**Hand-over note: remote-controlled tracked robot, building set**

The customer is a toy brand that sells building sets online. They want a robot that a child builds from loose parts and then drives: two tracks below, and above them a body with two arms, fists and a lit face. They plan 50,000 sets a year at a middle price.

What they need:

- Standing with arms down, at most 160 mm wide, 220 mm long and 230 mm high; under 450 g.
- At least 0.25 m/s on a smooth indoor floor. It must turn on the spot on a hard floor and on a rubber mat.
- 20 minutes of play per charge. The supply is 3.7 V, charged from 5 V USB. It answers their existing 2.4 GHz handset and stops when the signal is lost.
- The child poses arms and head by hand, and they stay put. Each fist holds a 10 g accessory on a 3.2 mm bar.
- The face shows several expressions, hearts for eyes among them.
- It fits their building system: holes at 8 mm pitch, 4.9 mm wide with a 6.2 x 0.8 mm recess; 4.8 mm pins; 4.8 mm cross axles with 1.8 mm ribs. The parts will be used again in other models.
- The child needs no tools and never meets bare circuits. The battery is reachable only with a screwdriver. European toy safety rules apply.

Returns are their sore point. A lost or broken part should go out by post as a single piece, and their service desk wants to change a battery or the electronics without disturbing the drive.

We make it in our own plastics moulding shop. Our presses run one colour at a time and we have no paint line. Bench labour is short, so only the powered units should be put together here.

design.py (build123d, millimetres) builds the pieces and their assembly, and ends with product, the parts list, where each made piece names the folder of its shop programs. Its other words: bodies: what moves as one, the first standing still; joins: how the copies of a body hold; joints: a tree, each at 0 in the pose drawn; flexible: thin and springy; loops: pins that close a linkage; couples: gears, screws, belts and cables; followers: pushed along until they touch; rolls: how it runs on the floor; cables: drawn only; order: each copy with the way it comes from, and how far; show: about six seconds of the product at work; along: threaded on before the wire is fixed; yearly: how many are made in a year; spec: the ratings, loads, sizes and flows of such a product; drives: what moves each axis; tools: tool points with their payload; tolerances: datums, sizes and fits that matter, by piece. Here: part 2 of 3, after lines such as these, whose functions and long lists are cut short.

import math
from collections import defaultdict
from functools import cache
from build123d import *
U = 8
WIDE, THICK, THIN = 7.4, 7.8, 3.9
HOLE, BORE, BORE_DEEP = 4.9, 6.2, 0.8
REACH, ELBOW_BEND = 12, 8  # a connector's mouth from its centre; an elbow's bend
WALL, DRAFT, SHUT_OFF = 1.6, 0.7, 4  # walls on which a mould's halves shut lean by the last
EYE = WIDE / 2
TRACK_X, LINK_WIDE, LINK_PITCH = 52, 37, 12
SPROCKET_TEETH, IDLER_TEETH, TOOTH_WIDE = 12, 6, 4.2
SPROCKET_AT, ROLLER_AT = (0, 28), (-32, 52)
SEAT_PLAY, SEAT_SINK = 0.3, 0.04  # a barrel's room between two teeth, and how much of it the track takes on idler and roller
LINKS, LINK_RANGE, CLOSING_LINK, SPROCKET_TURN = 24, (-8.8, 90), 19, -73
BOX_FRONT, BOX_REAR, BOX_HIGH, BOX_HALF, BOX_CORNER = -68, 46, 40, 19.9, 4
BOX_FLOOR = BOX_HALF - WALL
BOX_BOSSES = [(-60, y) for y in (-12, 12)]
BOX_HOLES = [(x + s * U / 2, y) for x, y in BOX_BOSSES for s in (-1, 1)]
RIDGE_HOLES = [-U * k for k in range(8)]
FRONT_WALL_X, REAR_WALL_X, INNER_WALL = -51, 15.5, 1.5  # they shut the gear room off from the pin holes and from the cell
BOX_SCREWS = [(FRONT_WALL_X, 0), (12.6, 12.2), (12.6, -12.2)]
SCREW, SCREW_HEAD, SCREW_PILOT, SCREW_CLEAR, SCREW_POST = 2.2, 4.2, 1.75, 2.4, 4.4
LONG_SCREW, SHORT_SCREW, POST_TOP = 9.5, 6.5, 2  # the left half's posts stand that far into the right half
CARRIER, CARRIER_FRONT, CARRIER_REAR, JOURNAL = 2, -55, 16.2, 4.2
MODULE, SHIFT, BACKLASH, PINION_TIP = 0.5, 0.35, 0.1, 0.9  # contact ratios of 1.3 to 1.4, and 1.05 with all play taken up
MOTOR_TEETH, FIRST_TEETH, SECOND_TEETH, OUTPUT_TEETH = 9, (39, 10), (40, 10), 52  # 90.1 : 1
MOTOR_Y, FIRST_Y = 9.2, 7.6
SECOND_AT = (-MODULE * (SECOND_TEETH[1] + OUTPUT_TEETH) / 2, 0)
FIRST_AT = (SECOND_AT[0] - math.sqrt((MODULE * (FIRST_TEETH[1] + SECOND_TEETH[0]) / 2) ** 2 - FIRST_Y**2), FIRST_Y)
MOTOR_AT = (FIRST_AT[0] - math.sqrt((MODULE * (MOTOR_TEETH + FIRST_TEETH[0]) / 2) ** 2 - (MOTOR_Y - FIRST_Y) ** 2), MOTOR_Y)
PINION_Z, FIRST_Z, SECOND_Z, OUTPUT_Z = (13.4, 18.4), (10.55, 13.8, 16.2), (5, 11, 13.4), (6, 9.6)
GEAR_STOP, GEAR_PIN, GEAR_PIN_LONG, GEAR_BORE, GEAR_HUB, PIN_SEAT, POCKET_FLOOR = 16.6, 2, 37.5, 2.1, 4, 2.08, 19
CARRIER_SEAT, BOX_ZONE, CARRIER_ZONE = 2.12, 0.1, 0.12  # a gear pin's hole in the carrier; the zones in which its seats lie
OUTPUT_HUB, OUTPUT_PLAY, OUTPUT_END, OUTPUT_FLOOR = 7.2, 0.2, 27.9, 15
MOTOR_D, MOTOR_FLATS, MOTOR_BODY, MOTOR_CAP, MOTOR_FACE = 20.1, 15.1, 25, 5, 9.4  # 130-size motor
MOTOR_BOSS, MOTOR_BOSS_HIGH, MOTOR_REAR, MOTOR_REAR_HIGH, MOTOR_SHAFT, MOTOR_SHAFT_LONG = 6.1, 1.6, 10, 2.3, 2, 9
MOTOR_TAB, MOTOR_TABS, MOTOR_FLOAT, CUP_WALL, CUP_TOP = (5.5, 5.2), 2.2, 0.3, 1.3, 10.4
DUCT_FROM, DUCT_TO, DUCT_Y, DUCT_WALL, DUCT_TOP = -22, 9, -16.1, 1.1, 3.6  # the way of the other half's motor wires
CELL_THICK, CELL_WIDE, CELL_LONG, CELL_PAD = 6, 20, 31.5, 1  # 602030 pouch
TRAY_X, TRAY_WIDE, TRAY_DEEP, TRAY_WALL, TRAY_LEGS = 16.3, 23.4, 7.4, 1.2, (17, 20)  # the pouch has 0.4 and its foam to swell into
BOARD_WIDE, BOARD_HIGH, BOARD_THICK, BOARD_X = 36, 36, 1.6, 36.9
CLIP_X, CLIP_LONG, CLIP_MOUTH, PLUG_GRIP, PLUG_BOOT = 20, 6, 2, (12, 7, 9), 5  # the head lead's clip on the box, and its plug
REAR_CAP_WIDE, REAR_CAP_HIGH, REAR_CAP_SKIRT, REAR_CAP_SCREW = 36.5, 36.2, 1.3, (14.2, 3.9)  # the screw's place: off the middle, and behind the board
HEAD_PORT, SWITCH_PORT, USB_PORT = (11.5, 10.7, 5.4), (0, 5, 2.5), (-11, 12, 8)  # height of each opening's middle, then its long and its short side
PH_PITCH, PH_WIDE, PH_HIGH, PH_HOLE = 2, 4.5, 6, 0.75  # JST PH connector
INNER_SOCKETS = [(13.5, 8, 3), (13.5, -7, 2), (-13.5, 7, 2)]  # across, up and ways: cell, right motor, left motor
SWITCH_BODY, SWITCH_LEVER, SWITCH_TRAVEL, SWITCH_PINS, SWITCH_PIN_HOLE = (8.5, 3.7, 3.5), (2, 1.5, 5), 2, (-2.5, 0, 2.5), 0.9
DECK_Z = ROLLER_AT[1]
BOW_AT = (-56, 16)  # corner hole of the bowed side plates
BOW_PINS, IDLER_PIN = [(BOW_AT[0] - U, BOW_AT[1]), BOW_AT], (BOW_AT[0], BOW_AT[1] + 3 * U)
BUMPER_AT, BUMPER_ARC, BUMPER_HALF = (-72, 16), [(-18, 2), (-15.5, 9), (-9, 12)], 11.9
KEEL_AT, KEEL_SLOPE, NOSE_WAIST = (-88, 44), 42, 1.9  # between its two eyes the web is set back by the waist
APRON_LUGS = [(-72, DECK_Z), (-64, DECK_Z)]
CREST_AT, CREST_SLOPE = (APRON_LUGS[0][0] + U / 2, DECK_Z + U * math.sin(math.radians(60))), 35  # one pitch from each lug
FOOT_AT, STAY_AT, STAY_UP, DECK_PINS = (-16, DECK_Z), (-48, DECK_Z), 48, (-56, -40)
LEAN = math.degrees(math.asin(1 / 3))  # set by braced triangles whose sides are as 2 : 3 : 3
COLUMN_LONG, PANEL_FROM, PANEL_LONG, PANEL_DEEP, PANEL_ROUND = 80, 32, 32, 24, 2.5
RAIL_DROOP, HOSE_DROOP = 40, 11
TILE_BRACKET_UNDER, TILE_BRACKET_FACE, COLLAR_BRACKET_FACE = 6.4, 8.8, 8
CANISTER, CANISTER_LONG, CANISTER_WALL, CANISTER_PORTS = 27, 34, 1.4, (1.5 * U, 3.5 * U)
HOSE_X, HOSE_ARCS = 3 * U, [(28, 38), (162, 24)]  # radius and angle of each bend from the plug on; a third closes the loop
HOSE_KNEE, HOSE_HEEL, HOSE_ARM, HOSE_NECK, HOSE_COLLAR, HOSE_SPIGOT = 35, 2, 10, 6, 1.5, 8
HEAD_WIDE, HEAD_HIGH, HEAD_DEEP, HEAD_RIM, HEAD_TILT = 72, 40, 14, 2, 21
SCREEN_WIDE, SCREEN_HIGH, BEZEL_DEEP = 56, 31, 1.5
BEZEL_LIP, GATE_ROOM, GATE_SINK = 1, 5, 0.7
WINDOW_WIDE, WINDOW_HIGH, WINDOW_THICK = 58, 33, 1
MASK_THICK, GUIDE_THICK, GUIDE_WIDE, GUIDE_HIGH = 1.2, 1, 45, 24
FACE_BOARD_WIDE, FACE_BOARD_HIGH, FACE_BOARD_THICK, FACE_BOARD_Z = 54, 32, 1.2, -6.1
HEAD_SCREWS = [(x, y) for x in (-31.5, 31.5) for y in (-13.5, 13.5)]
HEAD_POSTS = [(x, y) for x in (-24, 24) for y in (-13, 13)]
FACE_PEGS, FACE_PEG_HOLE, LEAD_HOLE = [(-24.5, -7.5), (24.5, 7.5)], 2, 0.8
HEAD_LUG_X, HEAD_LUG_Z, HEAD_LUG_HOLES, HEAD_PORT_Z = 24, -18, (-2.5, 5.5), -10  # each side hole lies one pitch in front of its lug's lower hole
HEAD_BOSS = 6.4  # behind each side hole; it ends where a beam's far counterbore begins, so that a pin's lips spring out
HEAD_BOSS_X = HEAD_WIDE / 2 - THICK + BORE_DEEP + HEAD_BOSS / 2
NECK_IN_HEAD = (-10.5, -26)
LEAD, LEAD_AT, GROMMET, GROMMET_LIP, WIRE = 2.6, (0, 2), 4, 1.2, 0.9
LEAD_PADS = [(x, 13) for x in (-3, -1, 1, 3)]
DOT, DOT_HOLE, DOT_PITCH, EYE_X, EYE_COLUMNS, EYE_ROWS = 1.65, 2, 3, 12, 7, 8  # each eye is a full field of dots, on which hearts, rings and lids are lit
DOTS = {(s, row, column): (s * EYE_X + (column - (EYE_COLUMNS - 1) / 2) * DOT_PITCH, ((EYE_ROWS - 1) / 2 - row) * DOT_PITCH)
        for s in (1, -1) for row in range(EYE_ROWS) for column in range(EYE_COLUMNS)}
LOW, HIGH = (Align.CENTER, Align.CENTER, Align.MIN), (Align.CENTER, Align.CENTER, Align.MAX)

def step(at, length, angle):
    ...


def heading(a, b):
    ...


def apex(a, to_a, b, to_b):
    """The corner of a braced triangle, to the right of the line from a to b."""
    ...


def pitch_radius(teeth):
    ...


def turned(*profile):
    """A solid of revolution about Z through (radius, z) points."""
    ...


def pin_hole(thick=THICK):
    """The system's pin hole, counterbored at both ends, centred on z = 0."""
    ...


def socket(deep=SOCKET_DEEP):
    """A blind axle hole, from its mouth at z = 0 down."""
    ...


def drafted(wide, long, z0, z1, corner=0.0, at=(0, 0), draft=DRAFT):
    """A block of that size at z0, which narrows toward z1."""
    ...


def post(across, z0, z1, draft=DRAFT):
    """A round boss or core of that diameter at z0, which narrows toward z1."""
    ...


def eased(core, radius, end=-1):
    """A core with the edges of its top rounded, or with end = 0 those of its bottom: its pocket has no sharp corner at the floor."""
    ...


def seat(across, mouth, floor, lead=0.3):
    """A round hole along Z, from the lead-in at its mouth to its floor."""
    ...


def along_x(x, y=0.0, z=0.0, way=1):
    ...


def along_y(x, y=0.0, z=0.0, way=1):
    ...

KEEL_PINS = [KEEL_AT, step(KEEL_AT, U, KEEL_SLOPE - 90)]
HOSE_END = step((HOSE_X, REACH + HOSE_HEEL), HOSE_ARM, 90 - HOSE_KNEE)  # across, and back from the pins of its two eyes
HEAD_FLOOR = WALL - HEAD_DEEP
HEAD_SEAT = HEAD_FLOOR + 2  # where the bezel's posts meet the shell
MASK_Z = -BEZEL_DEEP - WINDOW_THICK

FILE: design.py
def head_holes(s):
    """The pin holes in one side of the head and in its lug, each with its way out."""
    behind = THICK - BORE_DEEP  # from there on a pin's lips have room
    hole = turned((0, -3 * U), (BORE / 2, -3 * U), (BORE / 2, BORE_DEEP), (HOLE / 2, BORE_DEEP), (HOLE / 2, behind), (BORE / 2, behind), (BORE / 2, U + 1), (0, U + 1))
    mouths = [(HEAD_WIDE / 2, HEAD_LUG_HOLES[0], HEAD_PORT_Z), *[(HEAD_LUG_X + THICK / 2, y, HEAD_LUG_Z) for y in HEAD_LUG_HOLES]]
    return [along_x(s * x, y, z, -s) * hole for x, y, z in mouths]


def make_head_shell():
    with BuildPart() as shell:
        add(drafted(HEAD_WIDE, HEAD_HIGH, 0, -HEAD_DEEP, 0.8))
        chamfer(shell.edges().group_by(Axis.Z)[0], 0.4)
        add(eased(drafted(HEAD_WIDE - 2 * HEAD_RIM + 0.3, HEAD_HIGH - 2 * HEAD_RIM + 0.3, 0, HEAD_FLOOR, 1), 0.7, 0), mode=Mode.SUBTRACT)
        for s in (1, -1):
            with Locations(along_x(s * HEAD_BOSS_X, HEAD_LUG_HOLES[0], HEAD_PORT_Z)):  # boss for the pin hole in each side
                Cylinder(EYE, HEAD_BOSS)
            add(drafted(HEAD_BOSS + 0.1, WIDE + 0.2, HEAD_FLOOR - 0.5, HEAD_PORT_Z, at=(s * HEAD_BOSS_X, HEAD_LUG_HOLES[0])))
            with BuildPart(mode=Mode.ADD):  # lug for the neck beam
                add(drafted(THICK - BORE_DEEP, 3 * U, -HEAD_DEEP, HEAD_LUG_Z - U, at=(s * (HEAD_LUG_X + BORE_DEEP / 2), sum(HEAD_LUG_HOLES) / 2)))
                with BuildSketch(Plane.YZ) as lug:
                    with Locations((sum(HEAD_LUG_HOLES) / 2, -HEAD_DEEP)):
                        Trapezoid(U + WIDE + 0.4, -HEAD_DEEP - HEAD_LUG_Z + EYE, 88, rotation=180, align=(Align.CENTER, Align.MIN))
                    fillet(lug.vertices().group_by(Axis.Y)[0], EYE - 0.2)
                extrude(amount=HEAD_WIDE, both=True, mode=Mode.INTERSECT)
            add(head_holes(s), mode=Mode.SUBTRACT)
        for x, y in HEAD_SCREWS:
            add(drafted(7, 8.5, HEAD_FLOOR - 0.5, HEAD_SEAT, 2, (x, y + math.copysign(0.75, y))))
        with Locations(*HEAD_SCREWS):
            add(post(SCREW_HEAD + 0.5, -HEAD_DEEP, HEAD_SEAT - WALL), mode=Mode.SUBTRACT)
            Cylinder(SCREW_CLEAR / 2, 2 * HEAD_DEEP, mode=Mode.SUBTRACT)
        with Locations(*HEAD_POSTS):  # they bear on the board
            add(post(2.6, HEAD_FLOOR - 0.5, FACE_BOARD_Z - FACE_BOARD_THICK))
        with Locations((*LEAD_AT, -HEAD_DEEP)):
            Cylinder(GROMMET / 2, 2 * WALL + 1, mode=Mode.SUBTRACT)
    return shell.part


def make_bezel():
    wide, high = HEAD_WIDE - 2 * HEAD_RIM, HEAD_HIGH - 2 * HEAD_RIM
    with BuildPart() as bezel:
        add(drafted(wide, high, 0, MASK_Z - MASK_THICK, 0.85))
        chamfer(bezel.edges().group_by(Axis.Z)[-1], 0.25)
        with BuildSketch():  # the frame slopes in to the screen
            Rectangle(SCREEN_WIDE + 4, SCREEN_HIGH + 2)
        with BuildSketch(Plane.XY.offset(0.9 - BEZEL_DEEP)):
            Rectangle(SCREEN_WIDE, SCREEN_HIGH)
        loft(mode=Mode.SUBTRACT)
        Box(SCREEN_WIDE, SCREEN_HIGH, HEAD_DEEP, mode=Mode.SUBTRACT)
        with Locations((0, 0, -BEZEL_DEEP)):
            Box(WINDOW_WIDE + 0.3, WINDOW_HIGH + 0.3, U, align=HIGH, mode=Mode.SUBTRACT)
            Box(WINDOW_WIDE + 0.3 + 2 * GATE_SINK, GATE_ROOM, U, align=HIGH, mode=Mode.SUBTRACT)  # room for the gate marks of window and mask
        with Locations((wide / 2, 0, -BEZEL_LIP)):  # its own gate mark is sunk behind the lip
            Box(2 * GATE_SINK, GATE_ROOM, U, align=HIGH, mode=Mode.SUBTRACT)
        with Locations(*HEAD_SCREWS):
            add(post(SCREW_POST, MASK_Z - MASK_THICK, HEAD_SEAT))
            add(post(SCREW_PILOT + 0.05, HEAD_SEAT, -BEZEL_DEEP, 0.5), mode=Mode.SUBTRACT)
    return bezel.part


def make_window():
    with BuildPart() as window:
        with BuildSketch():
            RectangleRounded(WINDOW_WIDE, WINDOW_HIGH, 1)
        extrude(amount=-WINDOW_THICK)
    return window.part


def make_face_mask():
    """Black plate with a hole for each dot; its rim spaces the board and its two pegs locate it."""
    deep = FACE_BOARD_Z - MASK_Z
    with BuildPart() as mask:
        add(drafted(WINDOW_WIDE, WINDOW_HIGH, 0, -MASK_THICK, 1, draft=2))
        add(drafted(FACE_BOARD_WIDE, FACE_BOARD_HIGH, -MASK_THICK, deep, 1, draft=2))
        add(drafted(FACE_BOARD_WIDE - 2.4, FACE_BOARD_HIGH - 2.4, deep, -MASK_THICK, 0.5, draft=2), mode=Mode.SUBTRACT)
        with BuildSketch(), Locations(*DOTS.values()):
            Circle(DOT_HOLE / 2)
        extrude(amount=-MASK_THICK, mode=Mode.SUBTRACT)
        with Locations(*FACE_PEGS):
            add(post(3, -MASK_THICK, deep))
            add(post(1.8, deep, deep - FACE_BOARD_THICK))
    return mask.part


def make_light_guide():
    """Blue sheet with a pip for each dot; its feet stand on the board, between the lamps."""
    with BuildPart() as guide:
        with BuildSketch():
            RectangleRounded(GUIDE_WIDE, GUIDE_HIGH, 1)
        extrude(amount=-GUIDE_THICK)
        with BuildSketch(), Locations(*DOTS.values()):
            Circle(DOT / 2)
        extrude(amount=MASK_THICK - 0.1)
        with BuildSketch(Plane.XY.offset(-GUIDE_THICK)), GridLocations(2 * EYE_X + 5 * DOT_PITCH, (EYE_ROWS - 2) * DOT_PITCH, 2, 2):
            Circle(0.8)
        extrude(amount=FACE_BOARD_Z - MASK_Z + MASK_THICK + GUIDE_THICK)
    return guide.part


def make_face_board():
    with BuildPart() as board:
        with BuildSketch():
            RectangleRounded(FACE_BOARD_WIDE, FACE_BOARD_HIGH, 1)
            with Locations(*FACE_PEGS):
                Circle(FACE_PEG_HOLE / 2, mode=Mode.SUBTRACT)
            with Locations(*LEAD_PADS):
                Circle(LEAD_HOLE / 2, mode=Mode.SUBTRACT)
        extrude(amount=FACE_BOARD_THICK)
    return board.part


# ================================================================ drive box

BOX_MIDDLE, BOX_LONG = ((BOX_FRONT + BOX_REAR) / 2, 0), BOX_REAR - BOX_FRONT
GEAR_PINS = [SECOND_AT, FIRST_AT, (FIRST_AT[0], -FIRST_Y)]
RIDGE_Y = DECK_Z - SPROCKET_AT[1]
BOARD_BACK, MOTOR_SEAT = BOARD_X + BOARD_THICK, MOTOR_BODY - MOTOR_FACE + MOTOR_FLOAT
REAR_CAP_DEEP, REAR_CAP_HOLE = BOX_REAR - BOARD_BACK, (BOARD_BACK + REAR_CAP_SCREW[1], -REAR_CAP_SCREW[0])


def box_body(inset=0.0):
    """The box's outside, or its inside for an inset of one wall; it runs on past the open rear."""
    return drafted(BOX_LONG + 2 * BOX_CORNER - 2 * inset, BOX_HIGH - 2 * inset, 0, BOX_HALF - inset, BOX_CORNER - inset, (BOX_MIDDLE[0] + BOX_CORNER, 0))


def box_end():
    """All that lies in front of the box's open rear, whose edge leans from the seam outward."""
    return drafted(2 * BOX_LONG, 2 * BOX_HIGH, BOX_HALF + 1, -1, at=(BOX_FRONT, 0), draft=-SHUT_OFF)


def box_room():
    return eased(box_body(WALL), WALL / 2)


def cross_wall(x):
    """An inner wall from side to side of the box, with a rounded root."""
    thin = INNER_WALL / 2 - (BOX_FLOOR - CARRIER / 2) * math.tan(math.radians(DRAFT))
    half = [(thin, CARRIER / 2), (INNER_WALL / 2, BOX_FLOOR), (INNER_WALL, BOX_FLOOR), (INNER_WALL, BOX_FLOOR + 0.3)]
    with BuildPart() as wall:
        with BuildSketch(Plane.XZ.shift_origin((x, 0, 0))) as section:
            Polygon(*half, *[(-across, z) for across, z in half[::-1]], align=None)
            fillet(section.vertices().group_by(Axis.Y)[1].sort_by(Axis.X)[1:3], INNER_WALL / 3)
        extrude(amount=BOX_HIGH / 2 - WALL / 2, both=True)
    return wall.part


def box_shell(up):
    """One half of the drive box. Its own motor lies at +Y; up says on which side the ridge stands."""
    root, top = BOX_FLOOR + 0.5, BOX_HIGH / 2
    fence = DUCT_Y + WIRE + DUCT_WALL / 2
    with BuildPart() as motor_seat:  # round the other motor's rear bearing, and open toward its tabs
        add(post(MOTOR_REAR + 3, root, MOTOR_SEAT))
        add(seat(MOTOR_REAR + 0.2, MOTOR_SEAT, root, 0.5), mode=Mode.SUBTRACT)
        split(bisect_by=Plane.XZ.offset(MOTOR_REAR / 4), keep=Keep.BOTTOM)
    with BuildPart() as shell:
        add(box_body())
        fillet(shell.edges().group_by(Axis.Z)[-1], 0.6)
        add(box_end(), mode=Mode.INTERSECT)
        add(drafted(7 * U + WIDE, 12.4, U - THICK / 2, U + THICK / 2, EYE, (RIDGE_HOLES[-1] / 2, up * (RIDGE_Y - 2.5))))  # rail of pin holes
        add(drafted(7 * U + WIDE, 2, U - THICK / 2, 0, at=(RIDGE_HOLES[-1] / 2, up * (top - 0.85))))
        with BuildSketch(Plane.YZ.offset(CLIP_X)):  # half of the clip that grips the head's lead
            finger = [(-0.5, LEAD / 2), (1.5, LEAD / 2), (2.3, CLIP_MOUTH / 2), (2.8, CLIP_MOUTH / 2), (3.4, LEAD / 2 + 0.3), (3.4, 2.4), (-0.5, 2.8)]
            Polygon(*[(up * (top + y), z) for y, z in finger[::-up]], align=None)
        extrude(amount=CLIP_LONG / 2, both=True)
        add(box_room(), mode=Mode.SUBTRACT)
        with Locations(*[(x, up * RIDGE_Y, U) for x in RIDGE_HOLES]):
            add(pin_hole(), mode=Mode.SUBTRACT)
        for x, y in BOX_BOSSES:
            add(drafted(2 * (FRONT_WALL_X - x), THICK + 1, root, BOX_HALF - THICK, 0, (x + 0.5, y)) & box_body(WALL / 2))
        for x in (FRONT_WALL_X, REAR_WALL_X):
            add(cross_wall(x))
        add(drafted(U, 2 * WIRE + 0.6, 0, CARRIER / 2 + WIRE + 0.3, at=(REAR_WALL_X, DUCT_Y - 0.7)), mode=Mode.SUBTRACT)  # the wires' way out
        add(drafted(REAR_WALL_X - DUCT_FROM, INNER_WALL, root, DUCT_TOP + 0.1, at=((REAR_WALL_X + DUCT_FROM) / 2, fence)))  # shuts the wire duct off from the gears
        with Locations(*BOX_HOLES):
            add(post(BORE, 0, BOX_HALF - THICK + BORE_DEEP, 0.55), mode=Mode.SUBTRACT)  # room for a pin's lips, cored from the seam
            add(turned((0, U), (HOLE / 2, U), (HOLE / 2, BOX_HALF - BORE_DEEP), (BORE / 2 - 0.02, BOX_HALF - BORE_DEEP), (BORE / 2, BOX_HALF), (0, BOX_HALF)), mode=Mode.SUBTRACT)
        add(post(OUTPUT_HUB + 3.4, root, GEAR_STOP))  # outer bearing of the output gear
        add(seat(OUTPUT_HUB + OUTPUT_PLAY, GEAR_STOP, BOX_HALF), mode=Mode.SUBTRACT)
        with Locations(*GEAR_PINS):
            add(post(GEAR_HUB, root, GEAR_STOP))
            add(seat(GEAR_PIN - 0.03 if up > 0 else PIN_SEAT, GEAR_STOP, POCKET_FLOOR), mode=Mode.SUBTRACT)  # the pins are pressed into the left half, and shut in by the right
        with Locations((MOTOR_AT[0], -MOTOR_Y)):
            add(motor_seat.part)
        with Locations(*[(MOTOR_AT[0], y, POCKET_FLOOR) for y in (MOTOR_Y, -MOTOR_Y)]):  # room for the pinion, and for the other shaft's end
            Cylinder(MOTOR_BOSS / 2 + 0.6, 1, align=HIGH, mode=Mode.SUBTRACT)
        for way in (1, -1):  # they guide the cell's tray, and the board stops on their ends
            add(drafted(BOARD_X - REAR_WALL_X, INNER_WALL, root, BOX_FLOOR - 2.5, at=((BOARD_X + REAR_WALL_X) / 2, way * (TRAY_WIDE + INNER_WALL + 0.2) / 2)))
        for x, y in BOX_SCREWS[1:]:  # ties the screw posts to the wall
            add(drafted(REAR_WALL_X - x, SCREW_POST + 0.2, root, CARRIER / 2, at=((REAR_WALL_X + x) / 2, y)))
        with Locations(*BOX_SCREWS):
            if up > 0:
                add(post(SCREW_POST + 0.4, root, 0.3 - POST_TOP))
                add(turned((0, -POST_TOP), (SCREW_POST / 2 - 0.35, -POST_TOP), (SCREW_POST / 2 - 0.05, 0.3 - POST_TOP), (0, 0.3 - POST_TOP)))
                add(post(SCREW_PILOT + 0.1, -POST_TOP, 9, 0.5), mode=Mode.SUBTRACT)
            else:
                add(post(SCREW_HEAD + 3, root, CARRIER / 2))
                add(seat(SCREW_POST + 0.05, CARRIER / 2, POST_TOP), mode=Mode.SUBTRACT)
                add(post(SCREW_HEAD + 0.7, BOX_HALF, POST_TOP + WALL), mode=Mode.SUBTRACT)
                Cylinder(SCREW_CLEAR / 2, U, mode=Mode.SUBTRACT)
        with Locations((*REAR_CAP_HOLE, BOX_HALF)):
            Cylinder(SCREW_CLEAR / 2, 2 * WALL + 1, mode=Mode.SUBTRACT)
    return shell.part


def make_box_left():
    return box_shell(1)


def make_box_right():
    return box_shell(-1)


def make_rear_cap():
    """Closes the box and holds the board on its stops, which is z = 0; with it off, board, tray and cell come out at the rear."""
    inner, (y, z) = REAR_CAP_DEEP - WALL, REAR_CAP_SCREW
    with BuildPart() as cap:
        add(drafted(REAR_CAP_WIDE, REAR_CAP_HIGH, REAR_CAP_DEEP, 0, 0.8))
        add(eased(drafted(REAR_CAP_WIDE - 2 * REAR_CAP_SKIRT, REAR_CAP_HIGH - 2 * REAR_CAP_SKIRT, 0, inner, 0.9), REAR_CAP_SKIRT / 2), mode=Mode.SUBTRACT)
        with PolarLocations(0, 2):
            add(drafted(6.4, 5.6, inner + 0.5, z - SCREW - 0.1, 0.6, (BOX_FLOOR - 4, y + 0.4)))  # screw boss
            add(drafted(1.2, SWITCH_BODY[1] + 1, inner + 0.5, 1.5, at=(SWITCH_BODY[0] / 2 + 0.75, 0)))  # takes the thumb's force off the switch's pins
            add(along_x(BOX_FLOOR, y, z, -1) * post(SCREW_PILOT + 0.05, 0, SHORT_SCREW - 0.6, 0.5), mode=Mode.SUBTRACT)
        for up, wide, high in (HEAD_PORT, SWITCH_PORT, USB_PORT):
            with Locations((0, -up, REAR_CAP_DEEP)):
                Box(wide, high, 2 * WALL + 0.2, mode=Mode.SUBTRACT)
    return cap.part


def make_cell_tray():
    """Shuts the pouch in against the box's rear wall, which is z = 0; its floor shields it from the board's pins, and its legs stand on the board."""
    floor = TRAY_DEEP + TRAY_WALL
    with BuildPart() as tray:
        add(drafted(BOARD_WIDE, TRAY_WIDE, 0, floor, TRAY_WALL + 0.6))
        chamfer(tray.edges().group_by(Axis.Z)[-1], 0.4)
        add(eased(drafted(BOARD_WIDE - 2 * TRAY_WALL, TRAY_WIDE - 2 * TRAY_WALL, 0, TRAY_DEEP, 0.9), TRAY_WALL / 2), mode=Mode.SUBTRACT)
        with GridLocations(*TRAY_LEGS, 2, 2):
            add(post(2.6, floor, BOARD_X - TRAY_X))
        with BuildSketch(Plane.XY.offset(TRAY_DEEP)), Locations((CELL_LONG / 2 - 1.75, 0)):  # the cell's plug passes here, over its protection board
            RectangleRounded(PH_WIDE + 0.3, 8.6, 0.8)
        extrude(amount=TRAY_WALL, both=True, mode=Mode.SUBTRACT)
    return tray.part


def motor_outline(more=0.0):
    with BuildSketch() as outline:
        Circle(MOTOR_D / 2 + more)
        Rectangle(2 * MOTOR_D, MOTOR_FLATS + 2 * more, mode=Mode.INTERSECT)
    return outline.sketch


def motor_pocket(more):
    """The room of a motor in the carrier, from the window by which it goes in up to its face."""
    with BuildPart() as pocket:
        with Locations(MOTOR_AT):
            add(eased(post(MOTOR_D + 2 * more, MOTOR_FACE, -CARRIER / 2, -DRAFT), CUP_WALL / 2))
            add(eased(drafted(2 * MOTOR_D, MOTOR_FLATS + 2 * more, MOTOR_FACE, -CARRIER / 2, draft=-DRAFT), CUP_WALL / 2), mode=Mode.INTERSECT)
    return pocket.part


def make_carrier():
    """Middle plate, the same from both sides. A cup holds each motor by its face, flats and front bearing, one piece with the seat of the first gear's pin;
    a channel grips each motor's two wires."""
    half, duct = CARRIER / 2, ((DUCT_FROM + DUCT_TO) / 2, DUCT_Y)
    with BuildPart() as channel:
        with BuildSketch(Plane.YZ.offset(duct[0])) as section:
            with Locations((DUCT_Y, half)):
                Trapezoid(2 * WIRE + 0.1, DUCT_TOP, 90 - DRAFT, rotation=180, align=(Align.CENTER, Align.MAX))
            fillet(section.vertices().group_by(Axis.Y)[0], WIRE / 2)
        extrude(amount=(DUCT_TO - DUCT_FROM) / 2 + 1, both=True)
    with BuildPart() as one_side:
        with BuildSketch(), Locations(MOTOR_AT):
            add(motor_outline(CUP_WALL))
        extrude(amount=CUP_TOP, taper=DRAFT)
        with Locations(SECOND_AT):
            add(post(GEAR_HUB + 0.4, 0, SECOND_Z[0] - 0.15))
        add(post(JOURNAL + 3.4, 0, OUTPUT_Z[0] - 2))
        add(drafted(DUCT_TO - DUCT_FROM, 2 * (WIRE + DUCT_WALL), 0, DUCT_TOP, at=duct))
        Box(2 * BOX_LONG, 2 * BOX_HIGH, half, align=LOW)
        fillet([edge for root in one_side.faces().sort_by(SortBy.AREA)[-2].inner_wires() for edge in root.edges()], CUP_WALL / 2)
        with Locations(FIRST_AT):
            add(post(GEAR_HUB + 0.6, 0, CUP_TOP))
        add(channel.part, mode=Mode.SUBTRACT)
        with BuildSketch(), Locations(((CARRIER_FRONT + CARRIER_REAR) / 2, 0)):
            RectangleRounded(CARRIER_REAR - CARRIER_FRONT, BOX_HIGH - 2 * WALL - 0.3, 0.5)
        extrude(amount=CUP_TOP, mode=Mode.INTERSECT)
    with BuildPart() as holes:
        add(motor_pocket(0.05))
        with Locations(*[(MOTOR_AT[0], MOTOR_Y + way * (MOTOR_FLATS / 2 + 0.57)) for way in (1, -1)]):  # crush ribs keep the motor in while it is wired
            add(turned((0, 3), (0.3, 3), (0.6, 6), (0.6, MOTOR_FACE), (0, MOTOR_FACE)), mode=Mode.SUBTRACT)
        with BuildSketch(Plane.XY.offset(-half)), Locations(MOTOR_AT):  # lead-in
            add(motor_outline(0.5))
        extrude(amount=0.5, taper=45)
        with Locations(MOTOR_AT):
            add(seat(MOTOR_BOSS + 0.04, MOTOR_FACE, CUP_TOP))
        for at, mouth in zip(GEAR_PINS, (SECOND_Z[0] - 0.15, CUP_TOP, half)):
            with Locations(at):
                add(seat(CARRIER_SEAT, mouth, 0))
        with Locations(FIRST_AT):  # this pin bears only beside its gear
            add(post(CARRIER_SEAT + 0.2, -half, CUP_TOP - 3, 0.55))
        add(seat(JOURNAL + OUTPUT_PLAY - 0.04, OUTPUT_Z[0] - 2, 0))
    with BuildPart() as carrier:
        with Locations(Rot(X=0), Rot(X=180)):
            add(one_side.part)
            add(holes.part, mode=Mode.SUBTRACT)
        with Locations(*BOX_SCREWS):
            Cylinder(SCREW_POST / 2 + 0.1, CARRIER, mode=Mode.SUBTRACT)
    return carrier.part


def spur(teeth, shift):
    """Involute teeth of 20 degrees, one of them on +X."""
    pitch, angle = MODULE * teeth / 2, math.radians(20)
    base, root, tip = pitch * math.cos(angle), pitch - MODULE * (1.25 - shift), pitch + MODULE * (shift + (PINION_TIP if shift > 0 else 1))
    involute = lambda a: math.tan(a) - a
    half = lambda r: math.degrees((math.pi / 2 + 2 * shift * math.tan(angle) - BACKLASH / MODULE / 2) / teeth + involute(angle) - involute(math.acos(min(base / r, 1))))
    start = max(base, root)
    flank = [(r, half(r)) for r in (start, (start + tip) / 2, tip)]
    with BuildSketch() as outline:
        with BuildLine():
            for k in range(teeth):
                at = lambda r, a: step((0, 0), r, a + k * 360 / teeth)
                ThreePointArc(*[at(r, -a) for r, a in flank])
                Line(at(tip, -flank[2][1]), at(tip, flank[2][1]))
                ThreePointArc(*[at(r, a) for r, a in flank])
                gap = (flank[0][1], 360 / teeth - flank[0][1])
                Polyline(*([at(start, gap[0])] * (start > root)), at(root, gap[0]), at(root, gap[1]), *([at(start, gap[1])] * (start > root)))
        make_face()
    return outline.sketch


def make_pinion():
    """It is pressed on flush with the shaft's end, where its teeth have a lead-in."""
    long, pitch = PINION_Z[1] - PINION_Z[0], MODULE * MOTOR_TEETH / 2
    with BuildPart() as pinion:
        extrude(spur(MOTOR_TEETH, SHIFT), long)
        add(turned((0, 0), (pitch + 1, 0), (pitch + 1, long - 1), (pitch, long), (0, long)), mode=Mode.INTERSECT)
        add(seat(MOTOR_SHAFT - 0.04, 0, long), mode=Mode.SUBTRACT)
    return pinion.part


def double_gear(teeth, heights):
    """Pinion from the first height to the second, wheel from there to the third, and a hub up to the shell's boss."""
    with BuildPart() as gear:
        extrude(Plane.XY.offset(heights[0]) * spur(teeth[1], SHIFT), heights[1] - heights[0])
        extrude(Plane.XY.offset(heights[1]) * spur(teeth[0], -SHIFT), heights[2] - heights[1])
        add(post(GEAR_HUB, heights[2], GEAR_STOP - 0.15))
        add(seat(GEAR_BORE, heights[0], GEAR_STOP), mode=Mode.SUBTRACT)
    return gear.part


def make_first_gear():
    return double_gear(FIRST_TEETH, FIRST_Z)


def make_second_gear():
    return double_gear(SECOND_TEETH, SECOND_Z)


def make_output_gear():
    with BuildPart() as gear:
        extrude(Plane.XY.offset(OUTPUT_Z[0]) * spur(OUTPUT_TEETH, -SHIFT), OUTPUT_Z[1] - OUTPUT_Z[0])
        with BuildSketch(Plane.XY.offset(OUTPUT_Z[1])):
            Circle(MODULE * OUTPUT_TEETH / 2 - 2.5)
        extrude(amount=-1.6, mode=Mode.SUBTRACT)
        add(turned((0, 0.3), (JOURNAL / 2 - 0.05, 0.3), (JOURNAL / 2, OUTPUT_Z[0] - 1.85), (JOURNAL / 2 + 1, OUTPUT_Z[0] - 1.85), (OUTPUT_HUB / 2 + 0.9, OUTPUT_Z[0] + 0.5),
                   (OUTPUT_HUB / 2 + 0.8, GEAR_STOP - 0.15), (OUTPUT_HUB / 2, GEAR_STOP - 0.15), (OUTPUT_HUB / 2 - 0.1, OUTPUT_END), (0, OUTPUT_END)))
        with Locations((0, 0, OUTPUT_END)):
            add(socket(OUTPUT_END - OUTPUT_FLOOR), mode=Mode.SUBTRACT)
        add(post(2.1, 0.3, OUTPUT_FLOOR - 1.5), mode=Mode.SUBTRACT)
    return gear.part


def make_main_board():
    """X is the robot's x, Y its -z; the switch and the outer ports face the rear."""
    with BuildPart() as board:
        with BuildSketch():
            RectangleRounded(BOARD_WIDE, BOARD_HIGH, 1)
            with Locations(*[(x, -HEAD_PORT[0]) for x in ph_pins(4)], *[(x, y - z) for x, z, ways in INNER_SOCKETS for y in ph_pins(ways)]):
                Circle(PH_HOLE / 2, mode=Mode.SUBTRACT)
            with Locations(*[(x, 0) for x in SWITCH_PINS]):
                Circle(SWITCH_PIN_HOLE / 2, mode=Mode.SUBTRACT)
        extrude(amount=BOARD_THICK)
    return board.part


# ================================================================ bought parts


def make_motor():
    with BuildPart() as motor:
        extrude(motor_outline(), MOTOR_CAP - MOTOR_BODY)
        fillet(motor.edges().group_by(Axis.Z)[-1], 0.9)
        extrude(Plane.XY.offset(MOTOR_CAP - MOTOR_BODY) * motor_outline(-0.5), -MOTOR_CAP)
        Cylinder(MOTOR_BOSS / 2, MOTOR_BOSS_HIGH, align=LOW)
        Cylinder(MOTOR_SHAFT / 2 + 0.02, 5.2, mode=Mode.SUBTRACT)
        with Locations((0, 0, -MOTOR_BODY)):
            Cylinder(MOTOR_REAR / 2, MOTOR_REAR_HIGH, align=HIGH)
            with Locations(MOTOR_TAB, (-MOTOR_TAB[0], MOTOR_TAB[1])):
                Box(0.4, 2, MOTOR_TABS, align=HIGH)
    return motor.part


def make_motor_shaft():
    with BuildPart() as shaft:
        with Locations((0, 0, -2.5)):
            Cylinder(MOTOR_SHAFT / 2, MOTOR_SHAFT_LONG + 2.5, align=LOW)
        chamfer(shaft.edges().group_by(Axis.Z)[-1], 0.2)
    return shaft.part


def make_gear_pin():
    with BuildPart() as piece:
        Cylinder(GEAR_PIN / 2, GEAR_PIN_LONG, align=LOW)
        chamfer(piece.edges().filter_by(GeomType.CIRCLE), 0.2)
    return piece.part


def make_cell():
    with BuildPart() as cell:
        with Locations((-2.25, 0)):
            Box(CELL_LONG - 4.5, CELL_WIDE, CELL_THICK, align=LOW)
        fillet(cell.edges().filter_by(Axis.X), 0.3 * CELL_THICK)
    return cell.part


def make_cell_protection():
    with BuildPart() as board:
        with Locations((CELL_LONG / 2 - 2.25, 0, CELL_THICK / 2)):
            Box(4.5, CELL_WIDE - 1.5, 3.6)
        fillet(board.faces().sort_by(Axis.X)[-1].edges(), 0.5)
    return board.part


def make_cell_pad():
    with BuildPart() as pad:
        with BuildSketch(Plane.XY.offset(CELL_THICK)), Locations((-2.25, 0)):
            RectangleRounded(24, 15, 1)
        extrude(amount=CELL_PAD)
    return pad.part


def make_lead_grommet():
    """It comes moulded on the lead, and snaps into the back of the head, whose outer face is z = 0."""
    bore, neck = LEAD / 2 - 0.05, GROMMET / 2
    with BuildPart() as grommet:
        add(turned((bore, -3), (neck, -3), (neck + 1, -1), (neck + 1, 0), (neck, 0), (neck, WALL), (neck + 0.5, WALL), (neck - 0.2, WALL + GROMMET_LIP), (bore, WALL + GROMMET_LIP)))
    return grommet.part


def ph_pins(ways):
    return [(k - (ways - 1) / 2) * PH_PITCH for k in range(ways)]


def ph_socket(ways):
    with BuildPart() as piece:
        Box(ways * PH_PITCH + 1.9, PH_WIDE, PH_HIGH, align=LOW)
        with Locations((0, 0, 1.5)):
            Box(ways * PH_PITCH + 0.9, PH_WIDE - 1, PH_HIGH, align=LOW, mode=Mode.SUBTRACT)
            with Locations((0, PH_WIDE / 2)):  # key way
                Box(1.2, 2, PH_HIGH, align=LOW, mode=Mode.SUBTRACT)
        with Locations(*[(x, 0) for x in ph_pins(ways)]):
            Box(0.5, 0.5, 3, align=HIGH)
    return piece.part


def ph_plug(ways):
    with BuildPart() as piece:
        with Locations((0, 0, 1.5)):
            Box(ways * PH_PITCH + 0.9, PH_WIDE - 0.96, PH_HIGH - 1.5, align=LOW)
            with Locations((0, PH_WIDE / 2 - 0.5)):
                Box(1, 0.9, PH_HIGH - 1.5, align=LOW)
        with Locations((0, 0, PH_HIGH)):
            Box(ways * PH_PITCH + 1.8, PH_WIDE - 0.2, 1.8, align=LOW)
    return piece.part


def make_socket_2():
    return ph_socket(2)


def make_socket_3():
    return ph_socket(3)


def make_socket_4():
    return ph_socket(4)


def make_plug_2():
    return ph_plug(2)


def make_plug_3():
    return ph_plug(3)


def make_plug_4():
    """It comes on the head's lead, with a ribbed grip moulded over it and a boot that leads the cable upward."""
    wide, high, long = PLUG_GRIP
    with BuildPart() as grip:
        with BuildSketch():
            RectangleRounded(wide, high, 1.5)
        extrude(amount=long)
        fillet(grip.edges().group_by(Axis.Z)[-1], 1)
        with Locations(*[along_y(x, z=z) for x in (wide / 2, -wide / 2) for z in (2.5, 4.5, 6.5)]):
            Cylinder(0.5, high, mode=Mode.SUBTRACT)
        with Locations(along_y(0, -high / 2, long / 2, -1)):
            add(post(LEAD + 2.4, 0, PLUG_BOOT, 8))
    with BuildPart() as plug:
        add(ph_plug(4))
        with Locations((0, 0, PH_HIGH + 1.8)):
            add(grip.part)
    return plug.part


def make_switch_body():
    with BuildPart() as body:
        Box(*SWITCH_BODY, align=LOW)
        with Locations((0, 0, SWITCH_BODY[2])):
            Box(SWITCH_LEVER[0] + SWITCH_TRAVEL + 0.2, SWITCH_LEVER[1] + 0.2, 2, mode=Mode.SUBTRACT)
        with Locations(*[(x, 0) for x in SWITCH_PINS]):
            Box(0.6, 0.4, 3.2, align=HIGH)
    return body.part


def make_switch_lever():
    with BuildPart() as lever:
        with Locations((-SWITCH_TRAVEL / 2, 0, SWITCH_BODY[2] - 0.95)):
            Box(*SWITCH_LEVER[:2], SWITCH_LEVER[2] + 0.95, align=LOW)
    return lever.part


def tapping_screw(long):
    with BuildPart() as screw:
        add(turned((0, -long), (0.2, -long), (SCREW / 2, 1.76 - long), (SCREW / 2, 0), (SCREW_HEAD / 2, 0), (SCREW_HEAD / 2, 1.06), (1.4, 1.83), (0, 1.83)))
        with Locations((0, 0, 1.83)):
            Box(2.2, 0.5, 1.8, mode=Mode.SUBTRACT)
            Box(0.5, 2.2, 1.8, mode=Mode.SUBTRACT)
    return screw.part


def make_long_screw():
    return tapping_screw(LONG_SCREW)


def make_short_screw():
    return tapping_screw(SHORT_SCREW)


# ================================================================ the building steps

PLACES, BODIES, JOINS, ORDER = defaultdict(list), defaultdict(list, frame=[]), [], []
SIDES = {1: "left", -1: "right"}


def side(x, at, turn=0.0, out=1):
    """A place in the side view: the piece's X is turned from the rear toward the top, and its Z is +x or, with out = -1, -x."""
    return Plane((x, *at), x_dir=(0, *step((0, 0), 1, turn)), z_dir=(out, 0, 0)).location

def rod(x, at, turn):
    """A place for a round piece whose Z lies in the side view."""
    return Plane((x, *at), x_dir=(1, 0, 0), z_dir=(0, *step((0, 0), 1, turn))).location


def way(come):
    return [come, 0, 0] if isinstance(come, int) else list(come)


def aim(turn):
    return 0, *step((0, 0), 1, turn)


def name(piece, place, body="frame", **joins):
    """Enters a copy with its body and its joins, each a list of copies."""
    PLACES[piece].append(place)
    copy = f"{piece}-{len(PLACES[piece])}"
    BODIES[body].append(copy)
    JOINS.extend([copy, other, kind] for kind, others in joins.items() for other in others)
    return copy


def bring(steps, copies, come=None, travel=150):
    steps.append({"put": copies, "from": way(come), "travel": travel} if come is not None else {"put": copies})


def put(steps, piece, place, come=None, body="frame", travel=150, **joins):
    copy = name(piece, place, body, **joins)
    bring(steps, [copy], come, travel)
    return copy


def group(title):
    steps = []
    ORDER.append({"group": title, "steps": steps})
    return steps


def join(kind, copy, *others):
    JOINS.extend([copy, other, kind] for other in others)


def column(up, forward=0):
    return step(step(FOOT_AT, up, 90 + LEAN), forward, 180 + LEAN)


def chest(back, up=0):
    """A hole of the chest, in pitches from the top of the column."""
    y, z = column(COLUMN_LONG)
    return y + back * U, z + up * U


IDLER_AT = apex(IDLER_PIN, math.hypot(4 * U, 2 * U), BUMPER_AT, math.hypot(U, U))  # where the ends of a 5 x 3 bent beam and a corner beam meet
WHEELS = [(SPROCKET_AT, pitch_radius(SPROCKET_TEETH))] + [(at, pitch_radius(IDLER_TEETH) - SEAT_SINK) for at in (ROLLER_AT, IDLER_AT)]


def track_line(start, sag, points=90):
    """The way of the hinges, from that angle on the sprocket over the roller and the idler; the two upper runs hang by half of sag and by sag."""
    line = []
    for (a, r), (b, q), hang in zip(WHEELS, WHEELS[1:] + WHEELS[:1], (sag / 2, sag, 0)):
        leave = heading(a, b) - math.degrees(math.acos((r - q) / math.dist(a, b)))
        line += [step(a, r, start + (leave - start) % 360 * k / points) for k in range(points)]
        span = math.dist(step(a, r, leave), step(b, q, leave))
        for t in (k / points for k in range(points)):
            at = step(step(a, r - 4 * hang * t * (1 - t), leave), span * t, leave + 90)
            line.append(next((step(c, size, heading(c, at)) for c, size in ((a, r), (b, q)) if math.dist(c, at) < size), at))
        start = leave
    return line + line[:1]


def chain(line):
    """The hinges of one track, a link's length apart along that line."""
    hinges = line[:1]
    for before, at in zip(line, line[1:]):
        near, far = math.dist(hinges[-1], before), math.dist(hinges[-1], at)
        if far >= LINK_PITCH and len(hinges) < LINKS:
            hinges.append(step(before, math.dist(before, at) * (LINK_PITCH - near) / (far - near), heading(before, at)))
    return hinges


@cache
def track_hinges(turn=0):
    """The closed track after the sprocket has turned so far: it sags until its ends meet."""
    passed, rest = divmod(turn, 360 / SPROCKET_TEETH)
    least, most = 0, U
    while most - least > 0.001:
        sag = (least + most) / 2
        hinges = chain(track_line(SPROCKET_TURN - 180 / SPROCKET_TEETH + rest, sag))
        least, most = (sag, most) if math.dist(hinges[-1], hinges[0]) < LINK_PITCH else (least, sag)
    return hinges[int(passed):] + hinges[:int(passed)]


HINGES = track_hinges()
ROLLER_TURN, IDLER_TURN = (heading(at, min(HINGES, key=lambda hinge: math.dist(hinge, at))) + 180 / IDLER_TEETH for at in (ROLLER_AT, IDLER_AT))


def meshed(turn, at, teeth, other_at, other_teeth):
    """The angle at which the other gear meshes with this one."""
    line = heading(at, other_at)
    return line + 180 + 180 / other_teeth - (turn - line) * teeth / other_teeth


def in_box(s, at=(0, 0), z=0.0, turn=0.0):
    return side(0, SPROCKET_AT, out=s) * Pos(*at, z) * Rot(Z=turn)


# ---- Drive box, built at the factory in its left half
BOARD_PLACE = Plane((0, BOARD_X, SPROCKET_AT[1]), x_dir=(1, 0, 0), z_dir=(0, 1, 0)).location
steps = group("main board")  # it is plugged to motors and cell while it is held 30 behind the box's mouth
main_board = put(steps, "Main board", BOARD_PLACE)
on_board, REAR = BOARD_PLACE * Pos(Z=BOARD_THICK), (0, 1, 0)
head_socket = put(steps, "Socket 4", on_board * Pos(0, -HEAD_PORT[0]), (0, 1, 0), solder=[main_board])
switch = [name("Switch body", on_board, solder=[main_board]), name("Switch lever", on_board, "switch")]
bring(steps, switch, (0, 1, 0))
for x, z, ways in INNER_SOCKETS:
    place = BOARD_PLACE * Pos(x, -z) * Rot(180, 0, 90)
    inner_socket = put(steps, f"Socket {ways}", place, (0, -1, 0), solder=[main_board])
    put(steps, f"Plug {ways}", place, (0, -1, 0), travel=20, press=[inner_socket])

motors, gears = {}, {}
for s, hand in SIDES.items():
    second = meshed(s * SPROCKET_TURN, (0, 0), OUTPUT_TEETH, SECOND_AT, SECOND_TEETH[1])
    first = meshed(second, SECOND_AT, SECOND_TEETH[0], FIRST_AT, FIRST_TEETH[1])
    steps = group(f"{hand} motor")
    motors[s] = [name("Motor", in_box(s, MOTOR_AT, MOTOR_FACE)), name("Motor shaft", in_box(s, MOTOR_AT, MOTOR_FACE), f"{hand} rotor")]
    bring(steps, motors[s])
    pinion_turn = meshed(first, FIRST_AT, FIRST_TEETH[0], MOTOR_AT, MOTOR_TEETH)
    gears[s] = [put(steps, "Pinion", in_box(s, MOTOR_AT, PINION_Z[0], pinion_turn), s, f"{hand} rotor", press=motors[s][1:])]
    gears[s] += [name("First gear", in_box(s, FIRST_AT, turn=first), f"{hand} first gear"), name("Second gear", in_box(s, SECOND_AT, turn=second), f"{hand} second gear"),
                 name("Output gear", in_box(s, turn=s * SPROCKET_TURN), f"{hand} sprocket")]
steps = group("carrier")  # the motors go into their cups and their wires into the channels before it goes into the box
put(steps, "Carrier", in_box(1))
for s, hand in SIDES.items():
    bring(steps, [f"@{hand} motor"], -s)

steps = group("cell")
TRAY_PLACE = along_y(0, TRAY_X, SPROCKET_AT[1])
CELL_PLACE = TRAY_PLACE * Pos(Z=TRAY_DEEP - CELL_PAD - CELL_THICK)
tray = put(steps, "Cell tray", TRAY_PLACE)
cell_pad = put(steps, "Cell pad", CELL_PLACE, (0, -1, 0), glue=[tray])
cell = [name("Cell", CELL_PLACE, glue=[cell_pad]), name("Cell protection", CELL_PLACE)]
bring(steps, cell, (0, -1, 0))
join("solder", *cell)  # by its two tabs

box = {1: put(ORDER, "Box left", in_box(1))}
for at in GEAR_PINS:
    put(ORDER, "Gear pin", in_box(1, at, POCKET_FLOOR - GEAR_PIN_LONG), -1, press=[box[1]])
for item in [*gears[1][1:], "@carrier", *gears[-1][:0:-1]]:
    bring(ORDER, [item], -1)
box[-1] = put(ORDER, "Box right", in_box(-1), -1)
for at in BOX_SCREWS:
    put(ORDER, "Long screw", in_box(-1, at, POST_TOP + WALL), -1)
bring(ORDER, ["@cell"], REAR)
bring(ORDER, ["@main board"], REAR)
put(ORDER, "Rear cap", on_board, REAR)
for s in SIDES:
    put(ORDER, "Short screw", in_box(s, REAR_CAP_HOLE, BOX_HALF), s)

# ---- Torso: the strut, the column panels round it, and the chest frame on top
steps = group("torso")
foot_at, head_at = column(PANEL_FROM, PANEL_DEEP), column(PANEL_FROM + PANEL_LONG, PANEL_DEEP)
strut = [put(steps, "Grey eye connector", side(0, foot_at, 90 + LEAN))]
strut_axle = put(steps, "Red axle 3", rod(0, column(PANEL_FROM + PANEL_LONG / 2, PANEL_DEEP), 90 + LEAN), aim(90 + LEAN), press=strut)
put(steps, "Grey half bush", rod(0, column(PANEL_FROM + REACH + 3, PANEL_DEEP), 90 + LEAN), aim(90 + LEAN), press=[strut_axle])
strut.append(put(steps, "Eye connector", side(0, head_at, 270 + LEAN), aim(90 + LEAN), press=[strut_axle]))
pins = [put(steps, "Blue long pin", side(U / 2, at, out=-1), 1, clamp=[eye]) for at, eye in zip((foot_at, head_at), strut)]
panel_at = column(PANEL_FROM + PANEL_LONG / 2)
panels = {1: put(steps, "Column panel", side(U, panel_at, 90 + LEAN), 1, snap=pins)}
brace_at = column(COLUMN_LONG - 3 * U)
pins.append(put(steps, "Blue long pin", side(U / 2, brace_at, out=-1), -1, snap=[panels[1]]))
brace = put(steps, "Beam 4", side(0, brace_at, heading(brace_at, chest(2))), -1, clamp=pins[-1:])
stay_top = column(STAY_UP)  # the stay that sets the column's lean
pins.append(put(steps, "Long pin", side(U / 2, stay_top, out=-1), -1, snap=[panels[1]]))
stay = put(steps, "Stay", side(0, STAY_AT, heading(STAY_AT, stay_top)), -1, clamp=pins[-1:])
panels[-1] = put(steps, "Column panel", side(-U, panel_at, 270 + LEAN, -1), -1, snap=pins)
rear_pin = put(steps, "Blue long pin", side(U / 2, chest(2)), 1, snap=[brace])
lower = {1: put(steps, "Beam 9", side(U, chest(-6)), 1, clamp=[rear_pin])}
pins = [put(steps, "Blue long pin", side(U / 2, chest(k), out=-1), -1, snap=[lower[1]]) for k in (-4, -2)]
breast = put(steps, "Black bent beam 5x3", side(0, chest(-4, 3), 270, -1), -1, clamp=pins[:1])
neck_post = put(steps, "Beam 6", side(0, chest(-2), 90), -1, clamp=pins[1:])
lower[-1] = put(steps, "Beam 9", side(-U, chest(-6)), -1, snap=pins)
for rows, piece, hole in ((1.5, "Tile bracket", -4), (3, "Collar bracket", -5)):
    place = rod(0, chest(hole, rows), 180)
    bracket = put(steps, piece, place, (0, -1, 0) if piece == "Tile bracket" else (0, 0, 1))
    for row in (1, 2) if piece == "Tile bracket" else (3,):
        put(steps, "Axle 3", side(0, chest(hole, row)), 1, press=[bracket])
    if piece == "Tile bracket":
        for y in (U / 2, -U / 2):
            put(steps, "Chest tile", place * Pos(0, y, TILE_BRACKET_FACE), (0, -1, 0), press=[bracket])
    else:
        put(steps, "Collar tile", place * Pos(0, U, COLLAR_BRACKET_FACE), (0, -1, 0), press=[bracket])
front_pin = put(steps, "Blue long pin", side(U / 2, chest(-4, 3)), 1, snap=[breast])
neck_pin = put(steps, "Blue long pin", side(U / 2, chest(-2, 4)), 1, snap=[neck_post])
post_pins = [put(steps, "Blue long pin", side(U / 2, chest(-2, row), out=-1), 1, clamp=[neck_post]) for row in (3, 5)]
columns, hangers, rings, necks, rail_pins, hose_eyes = {}, {}, {}, {}, {}, []
for s in SIDES:
    inner, middle = s * 1.5 * U, s * 2 * U
    upper = put(steps, "Beam 7", side(s * U, chest(-4, 3)), s, snap=post_pins[:1], clamp=[front_pin] * (s > 0))
    corner = put(steps, "Black corner beam", side(s * U, chest(-2, 4)), s, snap=post_pins[1:], clamp=[neck_pin] * (s > 0))
    pins = [neck_pin if s > 0 else put(steps, "Pin", side(inner, chest(-2, 4)), s, snap=[corner]), put(steps, "Pin", side(inner, chest(-1, 4)), s, snap=[corner])]
    necks[s] = put(steps, "Corner beam", side(middle, chest(-2, 4)), s, snap=pins)
    pins = [put(steps, "Pin", side(inner, column(PANEL_FROM + k * U)), s, snap=[panels[s]]) for k in (1, 4)]
    long_pins = [put(steps, "Blue long pin", side(inner, chest(k), out=s), s, snap=[lower[s]]) for k in (-3, -1, 0, 1)]
    columns[s] = put(steps, "Beam 11", side(middle, FOOT_AT, 90 + LEAN), s, snap=pins, clamp=long_pins[2:3])
    put(steps, "Spacer", side(middle, chest(1)), s, clamp=long_pins[3:])
    filler = put(steps, "Black beam 5", side(middle, chest(-5)), s, clamp=long_pins[:2])
    ring_pin = rear_pin if s > 0 else put(steps, "Pin", side(inner, chest(2)), s, snap=[lower[s]])
    if s < 0:
        ring_axle = put(steps, "Axle 5", side(0, chest(2, 3)), s, press=[rings[1]])
    rings[s] = put(steps, "Canister ring", along_y(middle, *chest(2, 1.5), way=-s) * Rot(Z=90 - 90 * s), s, snap=[ring_pin], press=[ring_axle] if s < 0 else [])
    pins = [front_pin if s > 0 else put(steps, "Pin", side(inner, chest(-4, 3)), s, snap=[upper]), put(steps, "Pin", side(inner, chest(0, 3)), s, snap=[upper])]
    put(steps, "Chest panel", side(middle, chest(-2, 3), 90 - 90 * s, s), s, snap=pins)
    rail_pins[s] = put(steps, "Blue long pin", side(s * 2.5 * U, chest(-5), out=s), s, snap=[filler])
    pins = [put(steps, "Pin", side(s * 2.5 * U, chest(-4)), s, snap=[filler])]
    put(steps, "Black beam 2", side(s * 3 * U, chest(-5)), s, snap=pins, clamp=[rail_pins[s]])
    hangers[s] = put(steps, "Dark bent beam 4x2", side(s * 3 * U, chest(0), 180), s, snap=long_pins[:3])
    hose_eyes.append(put(steps, "Eye connector", side(s * HOSE_X, chest(1), -HOSE_DROOP), s, clamp=long_pins[3:]))
bring(ORDER, ["@torso"], (0, 0, 1))
foot_pins = {s: put(ORDER, "Blue long pin", side(s * 2.5 * U, FOOT_AT, out=-s), s, clamp=[columns[s]], snap=[box[s]]) for s in SIDES}

# ---- Deck beams
decks, deck_pins = {}, {}
for s, hand in SIDES.items():
    steps = group(f"{hand} deck")
    deck = decks[s] = put(steps, "Dark beam 6", side(s * 2 * U, APRON_LUGS[0]))
    deck_pins[s] = [put(steps, piece, side(s * 1.5 * U, at, out=-1), -s, snap=[deck]) for piece, at in zip(("Long pin" if s > 0 else "Pin", "Pin"), APRON_LUGS)]
    for y in DECK_PINS:
        put(steps, "Pin", side(s * 1.5 * U, (y, DECK_Z)), -s, snap=[deck, box[s]])

# ---- Apron: two wings on the keel and the blue crest, carried by the deck beams
bring(ORDER, ["@left deck"], 1)
apron = put(ORDER, "Apron left", side(U, KEEL_AT), -1, snap=deck_pins[1][1:], clamp=deck_pins[1][:1])
put(ORDER, "Spacer", side(0, APRON_LUGS[0]), -1, snap=deck_pins[1][:1])
pins = [put(ORDER, piece, side(U / 2, at, out=-1), -1, snap=[apron]) for piece, at in zip(("Light blue long pin", "Blue long pin", "Blue long pin"), (*KEEL_PINS, CREST_AT))]
put(ORDER, "Beam 3", side(0, KEEL_AT, KEEL_SLOPE - 90), -1, clamp=pins[:2])
steps = group("crest")
crest = put(steps, "Blue beam 3", side(0, CREST_AT, CREST_SLOPE), clamp=pins[2:])
for k, pin_piece, cross_piece in ((1, "Long pin", "Black spacer"), (2, "Light blue long pin", "Blue spacer")):
    crest_pin = put(steps, pin_piece, side(U / 2, step(CREST_AT, k * U, CREST_SLOPE), out=-1), 1, clamp=[crest])
    for s in SIDES:
        put(steps, cross_piece, side(s * U, step(CREST_AT, k * U, CREST_SLOPE)), s, snap=[crest_pin])
bring(ORDER, ["@crest"], -1)
put(ORDER, "Apron right", side(-U, KEEL_AT), -1, snap=pins + deck_pins[-1])
bring(ORDER, ["@right deck"], -1)
put(ORDER, "Axle 5", PLACES["Stay"][0], 1, press=[stay])  # through both decks, both rails and the stay

# ---- Bearings of roller and sprocket: bent beams, pinned to a hanger on each deck
idler_axles, roller_axles, bows = {}, {}, {}
for s, hand in SIDES.items():
    hole = lambda down, forward=0: (FOOT_AT[0] - forward * U, DECK_Z - down * U)
    deck_pin = put(ORDER, "Blue long pin", side(s * 2.5 * U, ROLLER_AT, out=-s), s, clamp=[decks[s]], snap=[box[s]])
    hanger = put(ORDER, "Black bent beam 5x3", side(s * 3 * U, FOOT_AT, 270, -1), s, snap=[foot_pins[s], deck_pin])
    pins = [put(ORDER, "Long pin", side(s * 3.5 * U, at, out=s), s, snap=[hanger]) for at in (hole(0, 1), hole(1), hole(3), hole(4))]
    steps = group(f"{hand} roller bearing")
    put(steps, "Black bent beam 3x3", side(s * 4 * U, FOOT_AT, 180), clamp=pins[:2])
    roller_axles[s] = put(steps, "Stop axle", side(s * 5.5 * U, ROLLER_AT, ROLLER_TURN, s), -s, f"{hand} roller")
    bring(ORDER, [f"@{hand} roller bearing"], s)
    put(ORDER, "Black bent beam 3x3", side(s * 5 * U, FOOT_AT, 180), s, snap=pins[:2])
    put(ORDER, "Black beam 2", side(s * 4 * U, hole(3), 270), s, clamp=pins[2:])
    put(ORDER, "Black bent beam 3x3", side(s * 5 * U, hole(3), 270), s, snap=pins[2:])

# ---- Bowed side plates and the bumper between them
for s in SIDES:
    pins = [put(ORDER, "Pin", side(s * 2.5 * U, at), s, snap=[box[s]]) for at in BOW_PINS]
    if s < 0:
        bumper_axle = put(ORDER, "Axle 9", side(0, BUMPER_AT), -1, press=bows[1])
        for piece, x in (("Black bush", 2 * U), ("Bumper", 0), ("Black bush", -2 * U)):
            put(ORDER, piece, side(x, BUMPER_AT), -1, press=[bumper_axle])
    bows[s] = [put(ORDER, "Bow plate", side(s * x, BOW_AT), s, press=[bumper_axle] if s < 0 else []) for x in (2.5 * U + 2, 3.5 * U - 2)]
    join("snap", bows[s][1], *pins)

# ---- Each idler's axle runs in the ends of two beams, which are braced on the bow's top hole and the bumper's axle
for s, hand in SIDES.items():
    idler_pin = put(ORDER, "Long pin", side(s * 3.5 * U, IDLER_PIN, out=s), s, snap=bows[s][:1])
    put(ORDER, "Black spacer", side(s * 4 * U, IDLER_PIN), s, clamp=[idler_pin])
    steps, turn = group(f"{hand} idler bearing"), heading(IDLER_AT, BUMPER_AT) - 45
    put(steps, "Black corner beam", side(s * 4 * U, step(IDLER_AT, U, turn), turn + 90))
    idler_axles[s] = put(steps, "Stop axle", side(s * 5.5 * U, IDLER_AT, IDLER_TURN, s), -s, f"{hand} idler")
    bring(ORDER, [f"@{hand} idler bearing"], s)
    turn = heading(IDLER_AT, IDLER_PIN) - heading((0, 0), (4, 2))
    put(ORDER, "Black bent beam 5x3", side(s * 5 * U, step(IDLER_AT, 4 * U, turn), turn + 180, -1), s, snap=[idler_pin])

# ---- Chest loop
loop_sleeve = put(ORDER, "Blue sleeve", side(0, chest(-6)), (0, -1, 0))
loop_axles = [put(ORDER, "Axle 5", side(0, chest(-6)), 1, press=[loop_sleeve]), put(ORDER, "Axle 5", side(0, chest(-6, 3)), 1)]
for s, hand in SIDES.items():
    put(ORDER, "Grey bush", side(s * U, chest(-6, 3)), s, press=loop_axles[1:])
    centre = (s * REACH, *chest(-6, 1.5))
    steps = group(f"{hand} loop")
    below = put(steps, "Elbow", Plane(centre, x_dir=(s, 0, 0), z_dir=(0, s, 0)).location, press=loop_axles[:1])
    dowel = put(steps, "Axle 2", Pos(s * 2 * REACH, *chest(-6, 1.5)), (0, 0, 1), press=[below])
    put(steps, "Elbow", Plane(centre, x_dir=(s, 0, 0), z_dir=(0, -s, 0)).location, (0, 0, 1), press=[dowel, loop_axles[1]])
    bring(ORDER, [f"@{hand} loop"], s)

# ---- Guard rail, in two halves
RAIL_TURN = 180 + RAIL_DROOP
rail_bend, rail_at = step(chest(-5), REACH, RAIL_TURN), step(chest(-5), 2 * REACH, RAIL_TURN)
for s, hand in SIDES.items():
    steps = group(f"{hand} rail")
    eye = put(steps, "Eye connector", side(s * 4 * U, chest(-5), RAIL_TURN), clamp=[rail_pins[s]])
    dowel = put(steps, "Axle 2", rod(s * 4 * U, rail_bend, RAIL_TURN), aim(RAIL_TURN), press=[eye])
    elbow = put(steps, "Elbow", Plane((s * (4 * U - REACH), *rail_bend), x_dir=(s, 0, 0), z_dir=aim(RAIL_TURN + 90 * s)).location, aim(RAIL_TURN), press=[dowel])
    if s > 0:
        rail_axle = put(steps, "Axle 7", side(0, rail_at, RAIL_TURN), -1)
        for piece, x in (("Blue long sleeve", 1.5 * U), ("Black sleeve", 0), ("Blue long sleeve", -1.5 * U)):
            put(steps, piece, side(x, rail_at, RAIL_TURN), -1, press=[rail_axle])
    join("press", elbow, rail_axle)
    bring(ORDER, [f"@{hand} rail"], s)

# ---- Canisters and the hose behind them
for s in SIDES:
    at = lambda back: rod(s * 2 * U, step(chest(2, 1.5), back, 0), 0)
    spindle = put(ORDER, "Axle 7", at(3 * U), REAR, press=[rings[s]])
    put(ORDER, "Canister", at(U / 2), REAR, press=[spindle])
    put(ORDER, "Canister cap", at(U / 2 + CANISTER_LONG), REAR, press=[spindle])
steps, HOSE_PLACE = group("hose"), rod(0, chest(1), 90 - HOSE_DROOP)
hose = put(steps, "Hose", HOSE_PLACE)
for s, eye in zip(SIDES, hose_eyes):
    plug = HOSE_PLACE * Plane((s * HOSE_END[0], HOSE_END[1], 0), x_dir=(*step((0, 0), -s, -s * HOSE_KNEE), 0), z_dir=(*step((0, 0), 1, 90 - s * HOSE_KNEE), 0)).location
    put(steps, "Hose plug", plug, plug.z_axis.direction * -1, travel=1.5 * U, press=[hose, eye])
bring(ORDER, ["@hose"], aim(-HOSE_DROOP))

# ---- Head, closed at the factory, on two bent beams
NECK_AT = chest(-2, 5)
HEAD_PLACE = rod(0, NECK_AT, 180 - HEAD_TILT) * Pos(0, -NECK_IN_HEAD[0], -NECK_IN_HEAD[1])
BEHIND = aim(-HEAD_TILT)
in_head = lambda y, z: tuple((HEAD_PLACE * Pos(0, y, z)).position)[1:]
steps = group("head")
put(steps, "Bezel", HEAD_PLACE, body="head")
for piece, z in (("Window", -BEZEL_DEEP), ("Face mask", MASK_Z), ("Light guide", MASK_Z - MASK_THICK), ("Face board", FACE_BOARD_Z - FACE_BOARD_THICK)):
    put(steps, piece, HEAD_PLACE * Pos(Z=z), BEHIND, "head")
head_shell = put(steps, "Head shell", HEAD_PLACE, BEHIND, "head")
put(steps, "Lead grommet", HEAD_PLACE * Pos(*LEAD_AT, -HEAD_DEEP), BEHIND, "head", snap=[head_shell])
for at in HEAD_SCREWS:
    put(steps, "Short screw", HEAD_PLACE * Pos(*at, HEAD_SEAT - WALL) * Rot(X=180), BEHIND, "head")
neck_pins, neck_beams = {}, {}
